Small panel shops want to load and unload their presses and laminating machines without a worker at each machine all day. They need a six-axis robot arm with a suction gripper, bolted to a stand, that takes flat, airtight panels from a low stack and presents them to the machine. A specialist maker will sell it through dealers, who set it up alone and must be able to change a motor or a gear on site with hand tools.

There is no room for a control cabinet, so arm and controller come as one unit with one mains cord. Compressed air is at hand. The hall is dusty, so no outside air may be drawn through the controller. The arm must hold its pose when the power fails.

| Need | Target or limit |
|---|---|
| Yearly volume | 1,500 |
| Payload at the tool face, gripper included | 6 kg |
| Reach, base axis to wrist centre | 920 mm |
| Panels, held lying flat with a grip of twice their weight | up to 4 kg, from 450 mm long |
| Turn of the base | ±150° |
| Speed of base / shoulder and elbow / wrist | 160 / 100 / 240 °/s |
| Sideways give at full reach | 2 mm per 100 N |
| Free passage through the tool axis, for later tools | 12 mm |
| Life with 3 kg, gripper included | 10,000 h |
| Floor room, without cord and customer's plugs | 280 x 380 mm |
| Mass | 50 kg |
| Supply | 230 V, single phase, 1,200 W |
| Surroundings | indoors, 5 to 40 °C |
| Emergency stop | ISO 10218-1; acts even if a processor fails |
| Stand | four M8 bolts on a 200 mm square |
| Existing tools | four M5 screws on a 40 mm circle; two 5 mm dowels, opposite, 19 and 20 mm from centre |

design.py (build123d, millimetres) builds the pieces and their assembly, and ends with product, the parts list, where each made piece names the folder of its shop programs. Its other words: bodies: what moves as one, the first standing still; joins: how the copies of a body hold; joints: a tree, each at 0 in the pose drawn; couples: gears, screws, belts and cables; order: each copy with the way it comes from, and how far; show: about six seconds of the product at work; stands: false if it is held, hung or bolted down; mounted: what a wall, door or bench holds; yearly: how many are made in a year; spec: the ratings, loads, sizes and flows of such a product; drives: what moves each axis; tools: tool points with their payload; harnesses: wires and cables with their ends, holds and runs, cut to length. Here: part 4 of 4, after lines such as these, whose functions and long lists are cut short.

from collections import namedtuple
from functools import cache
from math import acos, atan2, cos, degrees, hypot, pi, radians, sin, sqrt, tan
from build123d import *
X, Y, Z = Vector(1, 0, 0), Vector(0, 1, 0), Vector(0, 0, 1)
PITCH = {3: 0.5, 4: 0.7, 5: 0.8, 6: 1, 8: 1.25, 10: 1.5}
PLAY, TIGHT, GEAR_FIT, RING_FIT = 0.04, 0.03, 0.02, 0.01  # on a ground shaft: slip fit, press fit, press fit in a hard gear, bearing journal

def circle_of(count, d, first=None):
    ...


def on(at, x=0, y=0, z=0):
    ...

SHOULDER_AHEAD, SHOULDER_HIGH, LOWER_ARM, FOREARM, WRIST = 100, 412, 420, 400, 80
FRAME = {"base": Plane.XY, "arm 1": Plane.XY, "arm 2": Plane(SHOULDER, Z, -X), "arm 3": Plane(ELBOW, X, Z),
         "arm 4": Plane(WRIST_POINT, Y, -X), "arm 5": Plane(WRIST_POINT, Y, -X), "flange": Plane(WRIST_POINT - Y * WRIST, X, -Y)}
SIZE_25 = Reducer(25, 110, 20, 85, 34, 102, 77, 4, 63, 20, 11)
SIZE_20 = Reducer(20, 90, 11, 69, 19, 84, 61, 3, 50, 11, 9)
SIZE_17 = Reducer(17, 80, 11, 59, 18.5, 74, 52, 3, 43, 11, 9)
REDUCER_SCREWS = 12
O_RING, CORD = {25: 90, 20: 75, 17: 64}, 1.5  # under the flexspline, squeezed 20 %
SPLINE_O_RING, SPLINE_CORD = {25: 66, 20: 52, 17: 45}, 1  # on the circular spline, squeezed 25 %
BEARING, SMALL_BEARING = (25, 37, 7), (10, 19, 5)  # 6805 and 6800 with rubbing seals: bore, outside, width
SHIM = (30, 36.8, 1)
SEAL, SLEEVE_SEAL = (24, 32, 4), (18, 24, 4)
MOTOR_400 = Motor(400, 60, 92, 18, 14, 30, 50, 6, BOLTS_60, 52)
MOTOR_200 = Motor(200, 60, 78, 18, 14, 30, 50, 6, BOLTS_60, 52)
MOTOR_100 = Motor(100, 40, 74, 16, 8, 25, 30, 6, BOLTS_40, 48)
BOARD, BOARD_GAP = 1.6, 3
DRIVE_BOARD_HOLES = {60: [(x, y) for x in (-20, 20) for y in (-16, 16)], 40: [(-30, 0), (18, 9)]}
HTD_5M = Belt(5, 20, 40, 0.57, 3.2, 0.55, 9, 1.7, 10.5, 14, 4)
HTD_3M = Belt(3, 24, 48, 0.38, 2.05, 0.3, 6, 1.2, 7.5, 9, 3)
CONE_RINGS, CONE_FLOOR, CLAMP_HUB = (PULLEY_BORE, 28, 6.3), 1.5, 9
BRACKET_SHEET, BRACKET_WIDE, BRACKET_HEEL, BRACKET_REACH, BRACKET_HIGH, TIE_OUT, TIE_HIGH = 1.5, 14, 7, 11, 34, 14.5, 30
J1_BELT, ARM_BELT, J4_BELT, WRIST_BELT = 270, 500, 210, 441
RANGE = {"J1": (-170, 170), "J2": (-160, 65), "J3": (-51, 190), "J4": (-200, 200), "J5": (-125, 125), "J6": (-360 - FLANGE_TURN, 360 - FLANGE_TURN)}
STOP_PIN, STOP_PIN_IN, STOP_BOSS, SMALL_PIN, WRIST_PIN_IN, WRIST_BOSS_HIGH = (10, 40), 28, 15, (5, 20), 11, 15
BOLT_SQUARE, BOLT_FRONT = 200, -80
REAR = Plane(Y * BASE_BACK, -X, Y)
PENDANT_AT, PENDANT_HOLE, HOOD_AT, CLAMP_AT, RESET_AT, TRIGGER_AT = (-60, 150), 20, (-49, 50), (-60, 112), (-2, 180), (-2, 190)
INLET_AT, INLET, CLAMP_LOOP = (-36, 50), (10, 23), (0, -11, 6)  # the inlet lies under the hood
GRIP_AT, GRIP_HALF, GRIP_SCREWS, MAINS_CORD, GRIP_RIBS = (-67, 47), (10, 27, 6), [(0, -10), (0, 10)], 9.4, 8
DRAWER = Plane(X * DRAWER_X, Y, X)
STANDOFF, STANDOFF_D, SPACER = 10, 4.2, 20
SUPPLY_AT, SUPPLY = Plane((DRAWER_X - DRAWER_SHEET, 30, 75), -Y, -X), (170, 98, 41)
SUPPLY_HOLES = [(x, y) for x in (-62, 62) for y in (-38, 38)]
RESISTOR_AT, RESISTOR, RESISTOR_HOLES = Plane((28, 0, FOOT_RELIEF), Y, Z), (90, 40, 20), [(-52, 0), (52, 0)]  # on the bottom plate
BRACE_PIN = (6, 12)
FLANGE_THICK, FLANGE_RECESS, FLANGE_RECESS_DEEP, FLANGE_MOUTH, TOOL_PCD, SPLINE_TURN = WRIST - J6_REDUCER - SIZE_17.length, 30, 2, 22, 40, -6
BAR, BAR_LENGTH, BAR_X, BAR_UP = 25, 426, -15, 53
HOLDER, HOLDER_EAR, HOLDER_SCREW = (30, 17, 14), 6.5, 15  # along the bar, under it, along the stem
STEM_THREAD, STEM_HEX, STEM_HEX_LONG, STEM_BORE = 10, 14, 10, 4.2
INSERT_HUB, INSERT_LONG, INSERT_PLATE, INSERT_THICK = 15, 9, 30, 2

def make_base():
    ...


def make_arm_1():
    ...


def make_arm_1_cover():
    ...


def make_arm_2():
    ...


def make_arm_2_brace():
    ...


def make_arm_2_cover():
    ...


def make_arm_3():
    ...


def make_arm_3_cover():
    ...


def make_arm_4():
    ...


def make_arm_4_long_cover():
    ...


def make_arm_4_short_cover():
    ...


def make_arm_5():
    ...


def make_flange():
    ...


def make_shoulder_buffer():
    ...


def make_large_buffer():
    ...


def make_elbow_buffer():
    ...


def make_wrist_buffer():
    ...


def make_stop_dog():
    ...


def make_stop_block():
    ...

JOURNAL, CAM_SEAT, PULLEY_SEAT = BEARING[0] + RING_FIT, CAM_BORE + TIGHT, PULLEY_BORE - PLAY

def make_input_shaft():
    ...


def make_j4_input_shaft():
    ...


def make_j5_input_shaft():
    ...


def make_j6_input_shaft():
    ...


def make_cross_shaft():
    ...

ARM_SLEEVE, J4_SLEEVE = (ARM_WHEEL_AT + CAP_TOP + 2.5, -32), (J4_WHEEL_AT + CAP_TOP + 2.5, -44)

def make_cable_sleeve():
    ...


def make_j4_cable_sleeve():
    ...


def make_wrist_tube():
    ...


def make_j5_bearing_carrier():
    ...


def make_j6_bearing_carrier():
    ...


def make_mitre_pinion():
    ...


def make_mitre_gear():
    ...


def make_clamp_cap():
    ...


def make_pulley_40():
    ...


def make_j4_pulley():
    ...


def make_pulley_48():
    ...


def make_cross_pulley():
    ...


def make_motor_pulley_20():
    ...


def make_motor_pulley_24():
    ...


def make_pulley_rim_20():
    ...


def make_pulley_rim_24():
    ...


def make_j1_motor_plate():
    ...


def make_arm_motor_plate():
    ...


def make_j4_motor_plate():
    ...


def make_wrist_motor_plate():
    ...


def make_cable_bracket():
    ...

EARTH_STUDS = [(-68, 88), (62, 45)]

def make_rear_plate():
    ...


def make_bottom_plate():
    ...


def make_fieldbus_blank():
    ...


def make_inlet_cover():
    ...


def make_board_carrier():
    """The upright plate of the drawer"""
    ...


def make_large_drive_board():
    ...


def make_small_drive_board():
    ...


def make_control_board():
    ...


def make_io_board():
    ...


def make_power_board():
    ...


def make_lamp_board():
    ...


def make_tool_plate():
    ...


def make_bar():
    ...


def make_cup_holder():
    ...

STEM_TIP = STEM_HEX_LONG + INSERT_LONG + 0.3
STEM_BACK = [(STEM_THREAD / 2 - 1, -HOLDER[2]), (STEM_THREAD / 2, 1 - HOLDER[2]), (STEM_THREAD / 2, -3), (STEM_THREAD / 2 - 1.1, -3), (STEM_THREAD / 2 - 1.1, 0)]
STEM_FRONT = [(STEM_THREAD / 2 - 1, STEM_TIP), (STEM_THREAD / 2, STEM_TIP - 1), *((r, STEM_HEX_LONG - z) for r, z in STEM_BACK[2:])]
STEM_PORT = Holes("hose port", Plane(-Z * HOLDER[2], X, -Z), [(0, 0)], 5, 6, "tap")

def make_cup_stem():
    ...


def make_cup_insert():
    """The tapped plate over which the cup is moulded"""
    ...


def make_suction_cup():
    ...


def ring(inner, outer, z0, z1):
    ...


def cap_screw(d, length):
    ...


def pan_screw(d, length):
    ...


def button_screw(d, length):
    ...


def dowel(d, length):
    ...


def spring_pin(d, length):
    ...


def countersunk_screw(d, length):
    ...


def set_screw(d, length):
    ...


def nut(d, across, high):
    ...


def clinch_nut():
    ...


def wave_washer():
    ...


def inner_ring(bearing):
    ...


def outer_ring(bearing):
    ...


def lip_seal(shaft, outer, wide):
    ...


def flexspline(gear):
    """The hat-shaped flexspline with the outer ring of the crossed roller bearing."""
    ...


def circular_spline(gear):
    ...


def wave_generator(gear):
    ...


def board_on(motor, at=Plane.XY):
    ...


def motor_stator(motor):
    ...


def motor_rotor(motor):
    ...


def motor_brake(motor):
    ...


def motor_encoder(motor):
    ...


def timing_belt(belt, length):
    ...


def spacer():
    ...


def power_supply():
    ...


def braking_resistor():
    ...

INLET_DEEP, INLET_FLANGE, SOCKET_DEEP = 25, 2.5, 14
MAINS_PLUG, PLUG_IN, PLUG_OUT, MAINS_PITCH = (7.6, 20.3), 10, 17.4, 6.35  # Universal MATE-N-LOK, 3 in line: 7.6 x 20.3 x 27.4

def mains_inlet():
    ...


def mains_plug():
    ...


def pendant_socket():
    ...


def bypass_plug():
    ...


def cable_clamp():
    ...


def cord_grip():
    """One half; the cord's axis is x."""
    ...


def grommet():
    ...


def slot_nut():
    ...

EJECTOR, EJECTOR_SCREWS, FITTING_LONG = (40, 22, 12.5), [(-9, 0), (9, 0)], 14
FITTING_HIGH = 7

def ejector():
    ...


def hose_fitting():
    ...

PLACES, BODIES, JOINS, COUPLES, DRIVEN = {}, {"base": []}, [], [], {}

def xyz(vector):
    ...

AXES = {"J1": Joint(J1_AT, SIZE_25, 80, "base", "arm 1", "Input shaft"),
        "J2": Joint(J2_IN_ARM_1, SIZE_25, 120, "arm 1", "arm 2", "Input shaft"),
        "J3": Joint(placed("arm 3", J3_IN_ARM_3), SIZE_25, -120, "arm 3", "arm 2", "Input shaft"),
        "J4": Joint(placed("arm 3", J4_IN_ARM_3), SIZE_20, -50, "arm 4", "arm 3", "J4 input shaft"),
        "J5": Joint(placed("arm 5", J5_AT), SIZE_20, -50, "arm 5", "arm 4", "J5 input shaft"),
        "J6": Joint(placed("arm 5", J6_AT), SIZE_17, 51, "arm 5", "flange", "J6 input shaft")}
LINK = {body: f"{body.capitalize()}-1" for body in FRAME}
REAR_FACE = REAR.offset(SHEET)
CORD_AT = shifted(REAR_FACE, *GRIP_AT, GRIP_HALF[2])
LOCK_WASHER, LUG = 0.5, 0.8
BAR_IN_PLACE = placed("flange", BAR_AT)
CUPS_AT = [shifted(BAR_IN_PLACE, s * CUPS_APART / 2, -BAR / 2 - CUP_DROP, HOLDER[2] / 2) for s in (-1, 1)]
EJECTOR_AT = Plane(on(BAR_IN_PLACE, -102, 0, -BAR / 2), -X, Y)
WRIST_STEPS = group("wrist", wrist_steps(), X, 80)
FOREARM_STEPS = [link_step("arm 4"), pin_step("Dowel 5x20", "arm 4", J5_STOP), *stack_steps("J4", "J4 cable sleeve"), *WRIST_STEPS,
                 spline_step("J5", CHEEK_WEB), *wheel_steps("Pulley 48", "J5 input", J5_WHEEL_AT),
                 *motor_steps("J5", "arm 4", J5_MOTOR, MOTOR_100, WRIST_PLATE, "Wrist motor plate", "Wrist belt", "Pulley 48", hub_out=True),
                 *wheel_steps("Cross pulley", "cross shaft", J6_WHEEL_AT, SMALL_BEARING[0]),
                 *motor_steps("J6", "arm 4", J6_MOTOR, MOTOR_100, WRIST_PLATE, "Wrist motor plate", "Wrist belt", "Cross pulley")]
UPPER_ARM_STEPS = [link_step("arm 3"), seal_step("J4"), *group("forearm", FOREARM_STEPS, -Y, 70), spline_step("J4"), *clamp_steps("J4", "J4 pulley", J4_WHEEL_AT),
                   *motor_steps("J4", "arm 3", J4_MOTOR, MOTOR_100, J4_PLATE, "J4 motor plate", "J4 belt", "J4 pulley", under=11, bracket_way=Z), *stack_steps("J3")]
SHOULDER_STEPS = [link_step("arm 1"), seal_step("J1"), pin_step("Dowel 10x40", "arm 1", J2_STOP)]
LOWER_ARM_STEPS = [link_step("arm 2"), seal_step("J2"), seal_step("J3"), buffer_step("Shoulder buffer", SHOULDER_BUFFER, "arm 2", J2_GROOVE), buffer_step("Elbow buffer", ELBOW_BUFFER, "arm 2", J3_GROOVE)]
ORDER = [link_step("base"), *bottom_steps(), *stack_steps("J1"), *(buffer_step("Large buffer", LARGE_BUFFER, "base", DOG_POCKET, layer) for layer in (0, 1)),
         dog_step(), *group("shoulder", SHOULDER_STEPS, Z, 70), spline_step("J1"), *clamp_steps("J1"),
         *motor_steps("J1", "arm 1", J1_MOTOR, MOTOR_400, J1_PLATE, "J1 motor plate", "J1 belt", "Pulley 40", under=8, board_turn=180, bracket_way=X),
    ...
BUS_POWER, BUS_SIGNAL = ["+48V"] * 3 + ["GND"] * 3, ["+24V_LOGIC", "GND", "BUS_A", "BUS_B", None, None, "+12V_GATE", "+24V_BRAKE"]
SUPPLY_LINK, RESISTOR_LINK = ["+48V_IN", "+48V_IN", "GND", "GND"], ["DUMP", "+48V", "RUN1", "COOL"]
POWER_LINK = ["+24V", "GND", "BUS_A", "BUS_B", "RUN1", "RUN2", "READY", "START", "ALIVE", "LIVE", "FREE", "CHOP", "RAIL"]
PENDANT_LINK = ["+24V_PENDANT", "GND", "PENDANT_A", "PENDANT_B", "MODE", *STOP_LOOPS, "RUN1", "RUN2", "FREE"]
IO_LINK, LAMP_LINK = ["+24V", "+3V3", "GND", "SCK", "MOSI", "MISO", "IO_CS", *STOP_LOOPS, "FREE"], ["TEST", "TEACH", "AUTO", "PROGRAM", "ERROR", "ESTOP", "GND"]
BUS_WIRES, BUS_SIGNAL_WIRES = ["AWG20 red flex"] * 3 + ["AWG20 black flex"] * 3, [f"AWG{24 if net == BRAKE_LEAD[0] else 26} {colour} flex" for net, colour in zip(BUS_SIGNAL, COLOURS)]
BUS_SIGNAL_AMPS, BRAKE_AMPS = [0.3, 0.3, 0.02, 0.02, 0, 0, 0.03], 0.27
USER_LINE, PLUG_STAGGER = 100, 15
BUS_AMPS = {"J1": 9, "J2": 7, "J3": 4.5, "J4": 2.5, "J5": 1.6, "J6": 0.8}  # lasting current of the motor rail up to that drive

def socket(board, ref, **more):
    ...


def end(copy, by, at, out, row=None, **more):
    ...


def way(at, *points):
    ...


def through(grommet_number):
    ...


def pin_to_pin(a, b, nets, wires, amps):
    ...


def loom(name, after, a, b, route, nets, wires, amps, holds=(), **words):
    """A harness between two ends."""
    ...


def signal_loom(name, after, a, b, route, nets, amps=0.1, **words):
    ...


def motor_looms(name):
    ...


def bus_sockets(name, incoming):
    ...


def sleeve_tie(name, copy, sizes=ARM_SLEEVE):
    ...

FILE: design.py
def bracket_tie(number, upright):
    at = Plane(PLACES["Cable bracket"][number - 1])
    return {"tie": f"Cable bracket-{number}", "at": xyz(on(at, TIE_OUT, 0, TIE_HIGH)), "along": xyz(at.z_dir if upright else at.y_dir)}


def bus_looms(name, route, **holds):
    """Power and signals. Across a joint they are one harness of loose wires, which twist; its two finished plugs pass the sleeve one behind the other."""
    a, a_signals = (socket(POWER, "J2"), socket(POWER, "J5")) if name == "J1" else bus_sockets(f"J{int(name[1]) - 1}", False)
    b, b_signals = bus_sockets(name, True)
    harness = loom(f"Bus to {name}", ARM_DONE, a, b, route, BUS_POWER, BUS_WIRES, [round(BUS_AMPS[name] / 3, 1)] * 6, holds, cover="ties")
    signals = BUS_SIGNAL, BUS_SIGNAL_WIRES, [*BUS_SIGNAL_AMPS, round(BRAKE_AMPS * (len(AXES) + 1 - int(name[1])), 1)]
    if not holds:
        return [harness, loom(f"Signals to {name}", ARM_DONE, a_signals, b_signals, route, *signals, cover="ties")]
    *ties, last = [k for k, step in enumerate(route) if isinstance(step, str)]
    head, (tie, free, *tail) = route[:ties[0] + 1], route[last:]
    tied = [["a", *head], ["a_signals", *head], *(route[i:k + 1] for i, k in zip(ties, ties[1:])), [tie, free, *tail, "b"], [tie, free + PLUG_STAGGER, *tail, "b_signals"]]
    harness["runs"] = [*({"via": via, "cover": "ties"} for via in tied), route[ties[-1]:last + 1]]
    harness["ends"].update(a_signals=a_signals, b_signals=b_signals)
    harness["wires"] += pin_to_pin("a_signals", "b_signals", *signals)
    return [harness]


def hose(name, a, b, route, **holds):
    return {"name": name, "ends": {"a": a, "b": b}, "holds": holds, "runs": [["a", *route, "b"]], "cables": [{"kind": "PU hose 4x2.5", "d": 4, "from": "a", "to": "b"}]}


def terminals(z):
    return end("Power supply-1", "ferrule", on(SUPPLY_AT, -SUPPLY[0] / 2 - 6, z, 13), Y, Z, pitch=8)


def ejector_port(side, y, z, by="fitting"):
    return end("Ejector-1", by, on(EJECTOR_AT, side * EJECTOR[0] / 2, y, z), EJECTOR_AT.x_dir * side)


def user_line(y, z):
    return {"by": "open", "body": "flange", "at": xyz(on(EJECTOR_AT, EJECTOR[0] / 2 + USER_LINE - 0.5, y, z)), "out": xyz(X)}


def taped(copy, at, along):
    return {"by": "tape", "on": copy, "at": xyz(at), "along": xyz(along)}


def under_bar(x):
    return taped("Bar-1", on(BAR_IN_PLACE, x, -BAR / 2 - 2.2, -8), X)


def cup_port(k):
    return end(f"Hose fitting-{k + 1}", "fitting", on(CUPS_AT[k], FITTING_LONG * (1 - 2 * k), 0, -HOLDER[2] - FITTING_HIGH), X * (1 - 2 * k))


# Rails:  mains 100 to 240 V: cord > inlet > power supply with its 15 A fuse; the earths of inlet and supply go to studs of their own on the rear plate.
#         +48V, 9 A lasting and 18 A for a second: supply > 15 A fuse > blocking diodes > soft switch, worked by stop relay 1 > bus (three AWG20 each way, 16 A) > each drive's fuse > its bridge.
#         +24V, 1.5 A fuse, for controller, pendant and stop loops, and +24V_LOGIC, 1 A fuse, for each drive's 5 and 3.3 V: from the power board's converter.
#         +24V_BRAKE, 1.6 A: converter > 2.5 A fuse > both stop relays in series, or the brake release > bus > each brake > its drive's switch, which is read back.
#         +12V_GATE: +24V_LOGIC > stop relay 2 > regulator > bus > each bridge's gate drivers.
# The motors never all give their 1300 W: the controller plans moves for 860 W at most.
# J1 and J2 braking together return 730 W; the chopper takes 1040 W at 53 V. Each drive reads its link's voltage, the controller the rail's.
# At the lasting 9 A supply and boards give 45 W to the air in the base, which the supply's fan brings to the casting; it rises about 25 K.
# The braking resistor's 15 W go through the bottom plate into the foot and the stand.
# Each motor hangs on socket J3 of its own drive board, its brake there too or on J7, its encoder on J4; the drives share one RS-485 pair from the control board.
# Stop, in two channels: +24V > 0.2 A fuse > the channel's own pulsed feed > stop button > LOOP > pendant's stop > STOP > guard > GUARD > pendant's key in automatic > RUN > delay > relay coil.
# In teach mode the key puts the pendant's enabling switch from STOP to RUN in the guard's place. The bypass plug joins LOOP to STOP and GUARD to RUN.
# On an open loop the drives ramp down, and hold until their brakes have closed. Then, whatever the processors do, relay 1 cuts the motor rail, relay 2 the gate drivers, and each the brakes.
# A gate or brake line that stays live bars the next start. The controller drops both relays when a drive fails or is silent, and so does its watchdog.
# With the stop pressed, a hold-to-run button (on the pendant, or on pins 9 and 11 of the emergency socket) frees the brake of the chosen axis; with a dead drive, 24 V on the brake's plug does.
# The ejector's two valves and its vacuum switch go to outputs and an input of the IO board by the user's own line along the outside of the arm.
ARM_2, ARM_3, ARM_4, WORLD = FRAME["arm 2"], FRAME["arm 3"], FRAME["arm 4"], Plane.XY
CONTROL, POWER, DRAWER_DONE, ARM_DONE = "Control board-1", "Power board-1", "IO board-1", "Cap screw M5x12-1"
MAINS_CORES = {"L": "brown", "N": "blue", "PE": "green-yellow"}
HARNESSES = [
    # The jacket runs 5 past the grip. The earth core is 14 longer than the others, so it is the last to part.
    {"name": "Mains cord", "after": "Cord grip-2",
     "ends": {"plug": end("Mains plug-1", "lead", on(REAR_FACE, *INLET_AT, PLUG_OUT) - Z * MAINS_PITCH / 2, Y, Z, pitch=MAINS_PITCH),
              "earth": end("Mains plug-1", "lead", on(REAR_FACE, *INLET_AT, PLUG_OUT) + Z * MAINS_PITCH, Y, Z),
              "strip": {"by": "strip", "at": xyz(on(CORD_AT, 10)), "along": xyz(X)}, "wall": {"by": "open", "at": xyz(on(CORD_AT, -20)), "out": xyz(-X)}},
     "holds": {"clamp": {"by": "Cord grip-2", "at": xyz(CORD_AT.origin), "along": xyz(X)}},
     "runs": [["plug", 48, *way(CORD_AT, (24, -4, 21), (17, -4, 9)), "strip"], ["earth", 62, *way(CORD_AT, (24, 14, 23), (19, 15, 8)), "strip"], ["strip", 10, "clamp", 20, "wall"]],
     "wires": [[net, start, f"strip.{pin}", f"1.5 mm2 {MAINS_CORES[net]} 600 V", 10 * (net != "PE")] for pin, (net, start) in enumerate(zip(MAINS_CORES, ("plug.1", "plug.2", "earth.1")), 1)],
     "cables": [{"kind": "3x1.5 rubber cable", "d": MAINS_CORD, "from": "strip", "to": "wall",
                 "cores": [[net, str(pin), str(pin), colour, 10 * (net != "PE")] for pin, (net, colour) in enumerate(MAINS_CORES.items(), 1)]}]},
    {"name": "Mains", "after": DRAWER_DONE,
     "ends": {"inlet": end("Mains inlet-1", "lead", on(REAR_FACE, *INLET_AT, -INLET_DEEP), -Y, Z, pitch=MAINS_PITCH), "supply": terminals(-27),
              **{f"earth{k}": end(f"Earth stud-{k}", "ring M4", on(REAR, *spot, -LOCK_WASHER), out, -Y) for k, spot, out in zip((1, 2), EARTH_STUDS, (-X, X - Z))}},
     "holds": {"carrier": taped("Board carrier-1", on(DRAWER, 112, 48, 3.2), Y)},
     "runs": [["inlet", 115, *way(WORLD, (36, 88, 48), (6, 88, 48)), "carrier", 65, through(0), "supply"], ["inlet", 125, *way(WORLD, (40, 115, 68), (42, 150, 88)), "earth1"],
              ["supply", 80, [-26, 156, 24], "earth2"]],
     "wires": [["L", "inlet.1", "supply.1", "1.5 mm2 brown 600 V", 10], ["N", "inlet.2", "supply.2", "1.5 mm2 blue 600 V", 10],
               ["PE", "inlet.3", "earth1.1", "1.5 mm2 green-yellow"], ["PE", "earth2.1", "supply.3", "1.5 mm2 green-yellow"]]},
    loom("48 V", DRAWER_DONE, terminals(22), socket(POWER, "J1"), [120, *way(WORLD, (-36, 152, 100), (-68, 148, 128))], SUPPLY_LINK, ["AWG16 red"] * 2 + ["AWG16 black"] * 2, [5.5] * 4),
    # Its leads, like the bus, have slack for the drawer to come out 180, which brings their plug outside.
    loom("Braking resistor", ARM_DONE, socket(POWER, "J3"), end("Braking resistor-1", "lead", on(RESISTOR_AT, RESISTOR[0] / 2, 0, 14), Y, X),
         [135, [-48, 22, 142], through(1), [8, 8, 128], "drawer", 185, *way(WORLD, (6, -6, 56), (36, 6, 50), (46, 44, 58), (34, 66, 32))], RESISTOR_LINK,
         ["AWG16 white PTFE"] * 2 + ["AWG16 black PTFE"] * 2, [2.4, 2.4, 0.02, 0.02], {"drawer": taped("Board carrier-1", on(DRAWER, 8, 100, 2.8), Z)}),
    signal_loom("Power link", DRAWER_DONE, socket(POWER, "J4"), socket(CONTROL, "J1"), [140, [-44, 20, 171], through(2), [24, 26, 173]], POWER_LINK, 0.5),
    signal_loom("IO link", DRAWER_DONE, socket(CONTROL, "J2"), socket("IO board-1", "J1"), [85, [34, 72, 136], [48, 88, 152]], IO_LINK),
    signal_loom("Pendant", DRAWER_DONE, socket(CONTROL, "J4"), end("Pendant socket-1", "lead", on(REAR_FACE, *PENDANT_AT, -SOCKET_DEEP), -Y, X, pitch=1.3), [140, [45, 76, 176], [62, 120, 160]], PENDANT_LINK),
    signal_loom("Lamps", DRAWER_DONE, socket("Lamp board-1", "J1"), socket(CONTROL, "J3"), [130, "tape", 130, [-38, 14, 130], through(1), [24, 28, 146]], LAMP_LINK, 0.02,
                holds={"tape": taped("Power supply-1", on(SUPPLY_AT, -8, SUPPLY[1] / 2 + 2, 36), Y)}),
    *(harness for name in AXES for harness in motor_looms(name)),
    *bus_looms("J1", [165, *way(WORLD, (-56, 25, 190), (-42, -18, 182)), through(3), "drawer", 215, *way(WORLD, (8, -46, 128), (38, -52, 124), (54, -34, 146), (26, -8, 186)),
                               "base", 142, "arm", 135, *way(WORLD, (14, -8, 400), (36, -32, 436))],
             base=sleeve_tie("J1", "Cable sleeve-2"), arm=bracket_tie(2, True), drawer=taped("Board carrier-1", on(DRAWER, -36, 156, 2.8), Z)),
    *bus_looms("J2", [130, *way(WORLD, (42, -82, 446), (36, -104, 428), (10, -103, 412)), "shoulder", 158, *way(ARM_2, (0, 0, 112), (14, 0, 132)), "arm", 140, *way(ARM_2, (140, 2, 128))],
             shoulder=sleeve_tie("J2", "Cable sleeve-3"), arm=bracket_tie(3, False)),
    *bus_looms("J3", [135, *way(ARM_2, (192, 14, 127), (232, 22, 127))]),
    *bus_looms("J4", [135, *way(ARM_2, (283, 13, 126)), "arm", 158, *way(ARM_2, (LOWER_ARM - 14, 0, 132), (LOWER_ARM, 0, 112)), "elbow", 75, *way(ARM_3, (-10, 22, -22))],
             arm=bracket_tie(4, False), elbow=sleeve_tie("J3", "Cable sleeve-1")),
    *bus_looms("J5", [85, *way(ARM_3, (-14, 28, -2), (-5, 6, 7)), "elbow", 135, "forearm", 90, *way(ARM_4, (232, -22, 24))], elbow=bracket_tie(1, True), forearm=sleeve_tie("J4", "J4 cable sleeve-1", J4_SLEEVE)),
    *bus_looms("J6", [105, *way(ARM_4, (230, -2, -16), (234, 26, 2))]),
    hose("Left vacuum hose", ejector_port(1, -15, 4), cup_port(0), [32]),
    hose("Right vacuum hose", ejector_port(-1, -15, 4), cup_port(1), [46, "left", 116, "right", 80], left=under_bar(-40), right=under_bar(75)),
    hose("Air supply", ejector_port(1, 0, 4), user_line(0, 4), [USER_LINE]),
    signal_loom("Ejector lead", "@gripper", ejector_port(1, 0, 10, "lead"), user_line(0, 10), [USER_LINE], ["+24V", "GND", "VALVE", "BLOW_OFF", "VACUUM"], cover="sleeve"),
]


# ======== Pieces

def tapped(d, at, spots, z0, z1, male=False, pitch=None):
    return [{"male": male, "d": d, "pitch": pitch or PITCH[d], "from": xyz(on(at, x, y, z0)), "to": xyz(on(at, x, y, z1))} for x, y in spots]


def made(material, finish, *names):
    return {name: {"folder": name.lower().replace(" ", "_"), "material": material, "finish": finish} for name in names}


def bought(name, material, finish, grams, threads=()):
    return {"bought": name, "material": material, "finish": finish, "grams": grams, **({"threads": threads} if threads else {})}


def reducer_pieces(gear, ratio, grams):
    name, tag = f"hollow strain wave reducer with crossed roller bearing, size {gear.size}, {ratio}:1", f"{gear.size} {ratio}"
    threads = tapped(gear.screw, Plane.XY, circle_of(REDUCER_SCREWS, gear.spline_pcd), gear.length, gear.length - gear.thread)
    return {f"Flexspline {tag}": bought(name, "alloy steel 42CrMo4", "blackened steel", grams[0]), f"Circular spline {tag}": bought(name, "alloy steel 42CrMo4", "steel", grams[1], threads),
            f"Wave generator {tag}": bought(name, "bearing steel 100Cr6", "steel", grams[2])}


def motor_pieces(motor, torque, grams):
    name = f"servo motor 48 V {motor.watts} W, {torque} N m at 3000 rpm, 5500 rpm at most, frame {motor.frame}, with 24 V brake and batteryless absolute encoder"
    return {f"Motor stator {motor.watts} W": bought(name, "aluminium 6063-T6", "black paint", grams[0], tapped(3, board_on(motor), DRIVE_BOARD_HOLES[motor.frame], 0, -6)),
            f"Motor rotor {motor.watts} W": bought(name, "steel C45", "steel", grams[1]), f"Motor brake {motor.watts} W": bought(name, "steel C45", "zinc steel", grams[2]),
            f"Motor encoder {motor.watts} W": bought(name, "PBT-GF30", "dark grey plastic", grams[3])}


CENTRE, WHITE, TOOL_GREY = [(0, 0)], "#e4e4e2", "#aeaed2"
PIECES = {
    **made("aluminium A356", f"{WHITE} paint", "Base", "Arm 1", "Arm 2", "Arm 3", "Arm 4"), **made("aluminium A356", "#1c1cc8 paint", "Arm 5"),
    **made("PC-ABS", f"{WHITE} plastic", "Arm 1 cover", "Arm 2 cover", "Arm 3 cover", "Arm 4 long cover", "Arm 4 short cover"), **made("PC-ABS V0", "dark grey plastic", "Inlet cover"),
    **made("alloy steel 42CrMo4", "steel", "Input shaft", "J4 input shaft", "J5 input shaft", "J6 input shaft", "Cross shaft"), **made("aluminium 7075-T6", "aluminium", "Flange"),
    **made("acetal (POM)", "white plastic", "Cable sleeve", "J4 cable sleeve"), **made("stainless steel 303", "stainless steel", "Wrist tube"),
    **made("aluminium 6061-T6", "aluminium", "J5 bearing carrier", "J6 bearing carrier", "Cup insert", "Pulley 40", "Pulley 48", "Cross pulley", "Motor pulley 20", "Motor pulley 24", "Pulley rim 20", "Pulley rim 24"),
    **made("aluminium 6061-T6", "aluminium", "J4 pulley", "Clamp cap"), **made("alloy steel 42CrMo4", "blackened steel", "Stop dog", "Stop block"),
    **made("TPU", "black plastic", "Large buffer", "Wrist buffer"), **made("PA6", "black plastic", "Shoulder buffer", "Elbow buffer"),
    **made("sintered steel", "steel", "Mitre pinion", "Mitre gear"),
    **made("steel DC01", "zinc steel", "J1 motor plate", "Arm motor plate", "J4 motor plate", "Wrist motor plate", "Cable bracket", "Bottom plate", "Rear plate", "Fieldbus blank"),
    **made("aluminium 5052-H32", "aluminium", "Board carrier", "Arm 2 brace"), **made("FR4", "green", "Large drive board", "Small drive board", "Control board", "IO board", "Power board", "Lamp board"),
    **made("aluminium 6061-T6", f"{TOOL_GREY} anodised", "Tool plate"), **made("aluminium 6063-T6", f"{TOOL_GREY} anodised", "Bar"), **made("aluminium 6061-T6", "black anodised", "Cup holder"),
    **made("brass C360", "nickel", "Cup stem"), **made("silicone", "#e07000 rubber", "Suction cup"),
    **reducer_pieces(SIZE_25, 80, (570, 580, 160)), **reducer_pieces(SIZE_25, 120, (570, 580, 160)), **reducer_pieces(SIZE_20, 50, (230, 220, 70)), **reducer_pieces(SIZE_17, 50, (200, 175, 45)),
    **motor_pieces(MOTOR_400, 1.27, (1090, 330, 200, 60)), **motor_pieces(MOTOR_200, 0.64, (810, 250, 200, 60)), **motor_pieces(MOTOR_100, 0.32, (430, 110, 90, 35)),
    "J1 belt": bought(f"timing belt HTD {J1_BELT}-5M-9", "rubber CR", "black rubber", 11), "Arm belt": bought(f"timing belt HTD {ARM_BELT}-5M-9", "rubber CR", "black rubber", 20),
    "J4 belt": bought(f"timing belt HTD {J4_BELT}-3M-6", "rubber CR", "black rubber", 3), "Wrist belt": bought(f"timing belt HTD {WRIST_BELT}-3M-6", "rubber CR", "black rubber", 7),
    **{f"Bearing {kind} {part} ring": {"bought": f"BEARING {kind}"} for kind in (6805, 6800) for part in ("inner", "outer")},
    **{f"O-ring {d}": {"bought": f"ORING {d}x{cord}"} for sizes, cord in ((O_RING, CORD), (SPLINE_O_RING, SPLINE_CORD)) for d in sizes.values()},
    "Wave washer": {**bought("wave washer for a 37 mm bearing, 0.5 thick, 2.3 free, 90 N at 1", "spring steel", "blackened steel", 1.4), "flexible": True},
    "Bearing shim": bought("shim ring 30 x 36.8 for a bearing's outer ring, 0.7 to 1.3 thick in steps of 0.05", "spring steel", "steel", 2.8),
    "Shaft seal 24": bought("radial shaft seal 24x32x4", "rubber NBR", "black rubber", 3), "Shaft seal 18": bought("radial shaft seal 18x24x4", "rubber NBR", "black rubber", 2),
    **{f"Cap screw {size}": {"bought": f"ISO4762 {size}", "finish": "blackened steel"} for size in ("M3x16", "M4x6", "M4x10", "M4x12", "M4x20", "M4x30", "M4x40", "M5x12")},
    "Button screw M3x10": {"bought": "ISO7380 M3x10", "finish": "blackened steel"}, "Cone rings": bought("cone clamping ring pair 24 x 28 x 6.3, slit", "spring steel", "steel", 7),
    "Dowel 10x40": bought("hardened dowel pin ISO 8734 10 m6 x 40", "bearing steel 100Cr6", "steel", 24),
    "Dowel 5x20": bought("hardened dowel pin ISO 8734 5 m6 x 20", "bearing steel 100Cr6", "steel", 3),
    "Spring pin 6x12": bought("slotted spring pin ISO 8752 6 x 12", "spring steel", "blackened steel", 1.6),
    **{f"Pan screw {size}": {"bought": f"ISO7045 {size}"} for size in ("M3x6", "M3x16", "M4x8")}, "Countersunk screw M3x8": {"bought": "ISO10642 M3x8"},
    "Set screw M3": {"bought": "ISO4026 M3x3"}, "Set screw M4": {"bought": "ISO4026 M4x4"}, "Washer M4": {"bought": "ISO7089 M4"}, "Nut M4": {"bought": "ISO4032 M4"},
    "Earth stud": {"bought": "STUD M4x10"}, "Earth lock washer": bought("serrated lock washer DIN 6798 A4.3", "spring steel", "zinc steel", 0.14),
    "Stud M4x10": {"bought": "STUD M4x10"}, "Standoff M3x10": {"bought": "STANDOFF M3x10"}, "Standoff M3x6": {"bought": "STANDOFF M3x6"}, "Dowel 5x10": {"bought": "ISO2338 5x10"},
    "Spacer M3x20": bought("hexagon spacer M3 x 20, male and female", "brass C360", "brass", 4, tapped(3, Plane.XY, CENTRE, 0, -6, True) + tapped(3, Plane.XY, CENTRE, SPACER, SPACER - 8)),
    "Clinch nut M3": {"bought": "CLINCH M3"},
    "Board rest": bought("self-adhesive nylon board rest 6 x 3", "PA6", "white plastic", 0.1), "Grommet": bought("rubber grommet for a 24 mm hole", "rubber EPDM", "black rubber", 2),
    "Power supply": bought("enclosed power supply with its own 15 A mains fuse, filter, fan and thermal cut-out, 100 to 240 V AC in, 48 V 1000 W out, 94 % efficient", "aluminium 5052-H32", "aluminium", 1200, tapped(4, Plane.XY, SUPPLY_HOLES, 0, 7)),
    "Braking resistor": bought("aluminium-housed braking resistor 2.7 ohm 60 W, 1.2 kW for a second, with thermal switch and leads", "aluminium 6063-T6", "aluminium", 170),
    "Mains inlet": bought("snap-in mains inlet, Universal MATE-N-LOK cap of 3 pins with leading earth, 600 V 15 A", "PA6 V0", "white plastic", 5),
    "Mains plug": bought("latching mains plug, Universal MATE-N-LOK of 3 shrouded sockets, 600 V 15 A", "PA6 V0", "white plastic", 4),
    "Pendant socket": bought("pendant panel socket M20, 14 poles, with leads", "brass C360", "nickel", 35, tapped(20, Plane.XY, CENTRE, 0, -SOCKET_DEEP, True, 1) + tapped(18, Plane.XY, CENTRE, 8, 16, True, 1)),
    "Socket nut": bought("panel nut M20 x 1", "brass C360", "nickel", 5, tapped(20, Plane.XY, CENTRE, 3, 0, False, 1)),
    "Bypass plug": bought("pendant bypass plug", "PA6", "black plastic", 25, tapped(18, Plane.XY, CENTRE, 8, 17, False, 1)), "Cable clamp": bought("nylon P-clip 9.5", "PA6", "white plastic", 1),
    "Cord grip": bought("half of a ribbed two-screw cord clamp for 9 to 10 mm cord", "PA6 V0", "black plastic", 1.3),
    "Slot nut M4": bought("slot nut M4 for a 6 mm slot", "mild steel S235", "zinc steel", 3, tapped(4, Plane.XY, CENTRE, 1.2, -3)),
    "Ejector": bought("vacuum ejector with 24 V supply valve, blow-off valve behind its check valve, and vacuum switch", "PBT-GF30", "black plastic", 35),
    "Hose fitting": bought("push-in swivel elbow M5 for 4 mm hose", "brass C360", "nickel", 4, tapped(5, Plane.XY, CENTRE, 0, -4, True)),
}
PIECES["Cup stem"]["threads"] = [*tapped(STEM_THREAD, Plane.XY, CENTRE, STEM_BACK[2][1], -HOLDER[2], True), *tapped(STEM_THREAD, Plane.XY, CENTRE, STEM_FRONT[2][1], STEM_TIP, True),
                                 *tapped(5, STEM_PORT.at, CENTRE, 0, -STEM_PORT.depth)]
PIECES["Cup insert"]["threads"] = tapped(STEM_THREAD, Plane.XY, CENTRE, 0, INSERT_LONG)
PIECES["Cup holder"]["threads"] = tapped(STEM_THREAD, Plane.XY, CENTRE, 0, -HOLDER[2])


def hinge(name, carried_by, moves, at, **more):
    return {"name": name, "type": "hinge", "on": carried_by, "moves": moves, "at": xyz(at.origin), "axis": xyz(at.z_dir), **more}


# Lasting and peak torque are the least of what drive board, motor and reducer bear (the gearing passes 70 %, in the wrist 60 %); then the top speed.
# For J1 to J3 the reducer's lasting torque is its permissible mean; its life of 10,000 h at 2000 rpm is for 82 N m at J1, and 87 at J2 and J3.
# Level and stretched out, J2 holds 111 N m with the rated 3 kg and 137 with 6 kg. Swung between there and upright the cubic means are 83 and 103 N m: 11,500 and 6,000 h.
# A size 32 reducer is 142 across, and would lie in the recess of arm 1's front cover screw, 67 from the axis.
RATINGS = {"J1": (93, 178, 184), "J2": (140, 217, 123), "J3": (105, 217, 119), "J4": (17, 39, 271), "J5": (17, 39, 297), "J6": (11, 23, 297)}
CHAIN = list(FRAME)
JOINTS = [*(hinge(name, CHAIN[k], CHAIN[k + 1], joint.at.offset(joint.gear.ring / 2), range=RANGE[name]) for k, (name, joint) in enumerate(AXES.items())),
          *(hinge(f"{name} input", joint.ring if name == "J6" else joint.spline, f"{name} input", joint.at) for name, joint in AXES.items()),
          hinge("cross shaft", "arm 5", "cross shaft", AXES["J5"].at),
          *(hinge(f"{name} rotor", "arm 4" if name == "J6" else joint.spline, f"{name} rotor", DRIVEN[name]["at"]) for name, joint in AXES.items())]


def copies(piece, shape):
    return [place * shape for place in PLACES[piece]]


if __name__ == "__main__":
    assembly = Compound(children=[
        *copies("Base", make_base()),  # Base
        *copies("Arm 1", make_arm_1()),  # Arm 1
        *copies("Arm 2", make_arm_2()),  # Arm 2
        *copies("Arm 3", make_arm_3()),  # Arm 3
        *copies("Arm 4", make_arm_4()),  # Arm 4
        *copies("Arm 5", make_arm_5()),  # Arm 5
        *copies("Flange", make_flange()),  # Flange
        *copies("Arm 2 brace", make_arm_2_brace()),  # Arm 2 brace
        *copies("Stop dog", make_stop_dog()),  # Stop dog
        *copies("Stop block", make_stop_block()),  # Stop block
        *copies("Large buffer", make_large_buffer()),  # Large buffer
        *copies("Shoulder buffer", make_shoulder_buffer()),  # Shoulder buffer

        *copies("Elbow buffer", make_elbow_buffer()),  # Elbow buffer
        *copies("Wrist buffer", make_wrist_buffer()),  # Wrist buffer
        *copies("Arm 1 cover", make_arm_1_cover()),  # Arm 1 cover
        *copies("Arm 2 cover", make_arm_2_cover()),  # Arm 2 cover
        *copies("Arm 3 cover", make_arm_3_cover()),  # Arm 3 cover
        *copies("Arm 4 long cover", make_arm_4_long_cover()),  # Arm 4 long cover
        *copies("Arm 4 short cover", make_arm_4_short_cover()),  # Arm 4 short cover
        *copies("Inlet cover", make_inlet_cover()),  # Inlet cover
        *copies("Rear plate", make_rear_plate()),  # Rear plate
        *copies("Bottom plate", make_bottom_plate()),  # Bottom plate
        *copies("Fieldbus blank", make_fieldbus_blank()),  # Fieldbus blank
        *copies("Board carrier", make_board_carrier()),  # Board carrier
        *copies("Input shaft", make_input_shaft()),  # Input shaft
        *copies("J4 input shaft", make_j4_input_shaft()),  # J4 input shaft
        *copies("J5 input shaft", make_j5_input_shaft()),  # J5 input shaft
        *copies("J6 input shaft", make_j6_input_shaft()),  # J6 input shaft
        *copies("Cross shaft", make_cross_shaft()),  # Cross shaft
        *copies("Cable sleeve", make_cable_sleeve()),  # Cable sleeve
        *copies("J4 cable sleeve", make_j4_cable_sleeve()),  # J4 cable sleeve
        *copies("Wrist tube", make_wrist_tube()),  # Wrist tube
        *copies("J5 bearing carrier", make_j5_bearing_carrier()),  # J5 bearing carrier
        *copies("J6 bearing carrier", make_j6_bearing_carrier()),  # J6 bearing carrier
        *copies("Mitre pinion", make_mitre_pinion()),  # Mitre pinion
        *copies("Mitre gear", make_mitre_gear()),  # Mitre gear
        *copies("Pulley 40", make_pulley_40()),  # Pulley 40
        *copies("Pulley 48", make_pulley_48()),  # Pulley 48
        *copies("J4 pulley", make_j4_pulley()),  # J4 pulley
        *copies("Clamp cap", make_clamp_cap()),  # Clamp cap
        *copies("Cross pulley", make_cross_pulley()),  # Cross pulley
        *copies("Motor pulley 20", make_motor_pulley_20()),  # Motor pulley 20
        *copies("Motor pulley 24", make_motor_pulley_24()),  # Motor pulley 24
        *copies("Pulley rim 20", make_pulley_rim_20()),  # Pulley rim 20
        *copies("Pulley rim 24", make_pulley_rim_24()),  # Pulley rim 24
        *copies("J1 motor plate", make_j1_motor_plate()),  # J1 motor plate
        *copies("Arm motor plate", make_arm_motor_plate()),  # Arm motor plate
        *copies("J4 motor plate", make_j4_motor_plate()),  # J4 motor plate
        *copies("Wrist motor plate", make_wrist_motor_plate()),  # Wrist motor plate
        *copies("Cable bracket", make_cable_bracket()),  # Cable bracket
        *copies("Large drive board", make_large_drive_board()),  # Large drive board
        *copies("Small drive board", make_small_drive_board()),  # Small drive board
        *copies("Control board", make_control_board()),  # Control board
        *copies("IO board", make_io_board()),  # IO board
        *copies("Power board", make_power_board()),  # Power board
        *copies("Lamp board", make_lamp_board()),  # Lamp board
        *copies("Tool plate", make_tool_plate()),  # Tool plate
        *copies("Bar", make_bar()),  # Bar
        *copies("Cup holder", make_cup_holder()),  # Cup holder
        *copies("Cup stem", make_cup_stem()),  # Cup stem
        *copies("Cup insert", make_cup_insert()),  # Cup insert
        *copies("Suction cup", make_suction_cup()),  # Suction cup
        *copies("Flexspline 25 80", flexspline(SIZE_25)),  # Flexspline 25 80
        *copies("Circular spline 25 80", circular_spline(SIZE_25)),  # Circular spline 25 80
        *copies("Wave generator 25 80", wave_generator(SIZE_25)),  # Wave generator 25 80
        *copies("Flexspline 25 120", flexspline(SIZE_25)),  # Flexspline 25 120
        *copies("Circular spline 25 120", circular_spline(SIZE_25)),  # Circular spline 25 120
        *copies("Wave generator 25 120", wave_generator(SIZE_25)),  # Wave generator 25 120
        *copies("Flexspline 20 50", flexspline(SIZE_20)),  # Flexspline 20 50
        *copies("Circular spline 20 50", circular_spline(SIZE_20)),  # Circular spline 20 50
        *copies("Wave generator 20 50", wave_generator(SIZE_20)),  # Wave generator 20 50
        *copies("Flexspline 17 50", flexspline(SIZE_17)),  # Flexspline 17 50
        *copies("Circular spline 17 50", circular_spline(SIZE_17)),  # Circular spline 17 50
        *copies("Wave generator 17 50", wave_generator(SIZE_17)),  # Wave generator 17 50
        *copies("Motor stator 400 W", motor_stator(MOTOR_400)),  # Motor stator 400 W
        *copies("Motor rotor 400 W", motor_rotor(MOTOR_400)),  # Motor rotor 400 W
        *copies("Motor brake 400 W", motor_brake(MOTOR_400)),  # Motor brake 400 W
        *copies("Motor encoder 400 W", motor_encoder(MOTOR_400)),  # Motor encoder 400 W
        *copies("Motor stator 200 W", motor_stator(MOTOR_200)),  # Motor stator 200 W
        *copies("Motor rotor 200 W", motor_rotor(MOTOR_200)),  # Motor rotor 200 W
        *copies("Motor brake 200 W", motor_brake(MOTOR_200)),  # Motor brake 200 W
        *copies("Motor encoder 200 W", motor_encoder(MOTOR_200)),  # Motor encoder 200 W
        *copies("Motor stator 100 W", motor_stator(MOTOR_100)),  # Motor stator 100 W
        *copies("Motor rotor 100 W", motor_rotor(MOTOR_100)),  # Motor rotor 100 W
        *copies("Motor brake 100 W", motor_brake(MOTOR_100)),  # Motor brake 100 W
        *copies("Motor encoder 100 W", motor_encoder(MOTOR_100)),  # Motor encoder 100 W
        *copies("J1 belt", timing_belt(HTD_5M, J1_BELT)),  # J1 belt
        *copies("Arm belt", timing_belt(HTD_5M, ARM_BELT)),  # Arm belt
        *copies("J4 belt", timing_belt(HTD_3M, J4_BELT)),  # J4 belt
        *copies("Wrist belt", timing_belt(HTD_3M, WRIST_BELT)),  # Wrist belt
        *copies("Bearing 6805 inner ring", inner_ring(BEARING)),  # Bearing 6805 inner ring
        *copies("Bearing 6805 outer ring", outer_ring(BEARING)),  # Bearing 6805 outer ring
        *copies("Bearing 6800 inner ring", inner_ring(SMALL_BEARING)),  # Bearing 6800 inner ring
        *copies("Bearing 6800 outer ring", outer_ring(SMALL_BEARING)),  # Bearing 6800 outer ring
        *copies("O-ring 90", Torus((O_RING[25] + CORD) / 2, CORD / 2)),  # O-ring 90
        *copies("O-ring 75", Torus((O_RING[20] + CORD) / 2, CORD / 2)),  # O-ring 75
        *copies("O-ring 64", Torus((O_RING[17] + CORD) / 2, CORD / 2)),  # O-ring 64
        *copies("O-ring 66", Torus((SPLINE_O_RING[25] + SPLINE_CORD) / 2, SPLINE_CORD / 2)),  # O-ring 66
        *copies("O-ring 52", Torus((SPLINE_O_RING[20] + SPLINE_CORD) / 2, SPLINE_CORD / 2)),  # O-ring 52
        *copies("O-ring 45", Torus((SPLINE_O_RING[17] + SPLINE_CORD) / 2, SPLINE_CORD / 2)),  # O-ring 45
        *copies("Wave washer", wave_washer()),  # Wave washer
        *copies("Bearing shim", ring(*SHIM[:2], 0, SHIM[2])),  # Bearing shim
        *copies("Cone rings", ring(PULLEY_SEAT - RING_FIT, CONE_RINGS[1] + RING_FIT, 0, CONE_RINGS[2])),  # Cone rings
        *copies("Shaft seal 24", lip_seal(*SEAL)),  # Shaft seal 24
        *copies("Shaft seal 18", lip_seal(*SLEEVE_SEAL)),  # Shaft seal 18
        *copies("Cap screw M3x16", cap_screw(3, 16)),  # Cap screw M3x16
        *copies("Cap screw M4x6", cap_screw(4, 6)),  # Cap screw M4x6
        *copies("Cap screw M4x10", cap_screw(4, 10)),  # Cap screw M4x10
        *copies("Cap screw M4x12", cap_screw(4, 12)),  # Cap screw M4x12
        *copies("Cap screw M4x20", cap_screw(4, 20)),  # Cap screw M4x20
        *copies("Cap screw M4x30", cap_screw(4, 30)),  # Cap screw M4x30
        *copies("Cap screw M4x40", cap_screw(4, 40)),  # Cap screw M4x40
        *copies("Cap screw M5x12", cap_screw(5, 12)),  # Cap screw M5x12
        *copies("Button screw M3x10", button_screw(3, 10)),  # Button screw M3x10
        *copies("Pan screw M3x6", pan_screw(3, 6)),  # Pan screw M3x6
        *copies("Pan screw M3x16", pan_screw(3, 16)),  # Pan screw M3x16
        *copies("Pan screw M4x8", pan_screw(4, 8)),  # Pan screw M4x8
        *copies("Countersunk screw M3x8", countersunk_screw(3, 8)),  # Countersunk screw M3x8
        *copies("Set screw M3", set_screw(3, 3)),  # Set screw M3
        *copies("Set screw M4", set_screw(4, 4)),  # Set screw M4
        *copies("Washer M4", ring(4.3, 9, 0, 0.8)),  # Washer M4
        *copies("Nut M4", nut(4, 7, 3.2)),  # Nut M4
        *copies("Stud M4x10", ring(0, 4, 0, 10)),  # Stud M4x10
        *copies("Standoff M3x10", ring(3, STANDOFF_D, 0, STANDOFF)),  # Standoff M3x10
        *copies("Standoff M3x6", ring(3, STANDOFF_D, 0, 6)),  # Standoff M3x6
        *copies("Dowel 5x10", ring(0, 5, 0, 10)),  # Dowel 5x10
        *copies("Dowel 5x20", dowel(*SMALL_PIN)),  # Dowel 5x20
        *copies("Dowel 10x40", dowel(*STOP_PIN)),  # Dowel 10x40
        *copies("Spring pin 6x12", spring_pin(*BRACE_PIN)),  # Spring pin 6x12
        *copies("Spacer M3x20", spacer()),  # Spacer M3x20
        *copies("Clinch nut M3", clinch_nut()),  # Clinch nut M3
        *copies("Board rest", ring(0, 6, -BOARD_GAP, 0)),  # Board rest
        *copies("Grommet", grommet()),  # Grommet
        *copies("Power supply", power_supply()),  # Power supply
        *copies("Braking resistor", braking_resistor()),  # Braking resistor
        *copies("Mains inlet", mains_inlet()),  # Mains inlet
        *copies("Mains plug", mains_plug()),  # Mains plug
        *copies("Pendant socket", pendant_socket()),  # Pendant socket
        *copies("Socket nut", nut(PENDANT_HOLE, 24, 3)),  # Socket nut
        *copies("Bypass plug", bypass_plug()),  # Bypass plug
        *copies("Cable clamp", cable_clamp()),  # Cable clamp
        *copies("Cord grip", cord_grip()),  # Cord grip
        *copies("Slot nut M4", slot_nut()),  # Slot nut M4
        *copies("Ejector", ejector()),  # Ejector
        *copies("Hose fitting", hose_fitting()),  # Hose fitting
        *copies("Earth stud", ring(0, 4, 0, 10)),  # Earth stud
        *copies("Earth lock washer", ring(4.3, 8, 0, LOCK_WASHER)),  # Earth lock washer
    ])

product = {
    "name": "Six-axis arm with suction gripper",
    "yearly": 1500,
    "pieces": PIECES,
    "bodies": BODIES,
    "joins": JOINS,
    "joints": JOINTS,
    "couples": COUPLES,
    "drives": [{"joint": name, "by": DRIVEN[name]["parts"][:2], "rated": rated, "peak": peak, "speed": speed, "brake": True, **({"with": "J5"} if name == "J6" else {})}
               for name, (rated, peak, speed) in RATINGS.items()],
    "tools": [{"on": LINK["flange"], "at": xyz(FRAME["flange"].origin), "payload_kg": 6}],
    "order": ORDER,
    "harnesses": HARNESSES,
    "show": [{"move": {"J1": -45, "J2": -40, "J3": 5, "J5": -55}, "seconds": 1.3}, {"move": {"J2": -62, "J3": 10, "J5": -38}, "seconds": 0.7},
             {"move": {"J2": -25, "J3": 0, "J5": -55}, "seconds": 0.8}, {"move": {"J1": 130, "J2": 15, "J3": 25, "J4": 90, "J5": 35, "J6": -90}, "seconds": 1.8},
             {"move": dict.fromkeys(RATINGS, 0), "seconds": 1.6}],
    "stands": False,
    "mounted": [LINK["base"]],
    "spec": {"grams": 41000,  # the arm's 40 kg and an estimated 1 kg of gripper
             "volts": 230, "watts": 1200,  # any mains of 100 to 240 V; 1200 VA is the peak, and under 500 W last
             "mates": [[LINK["base"], f"holes {BOLT_SQUARE}"], [LINK["flange"], f"PCD {TOOL_PCD}"]],
             "loads": [{"on": LINK["flange"], "newtons": 120, "way": xyz(-Z), "at": xyz(FRAME["flange"].origin)}]},  # 6 kg at twice its weight
}
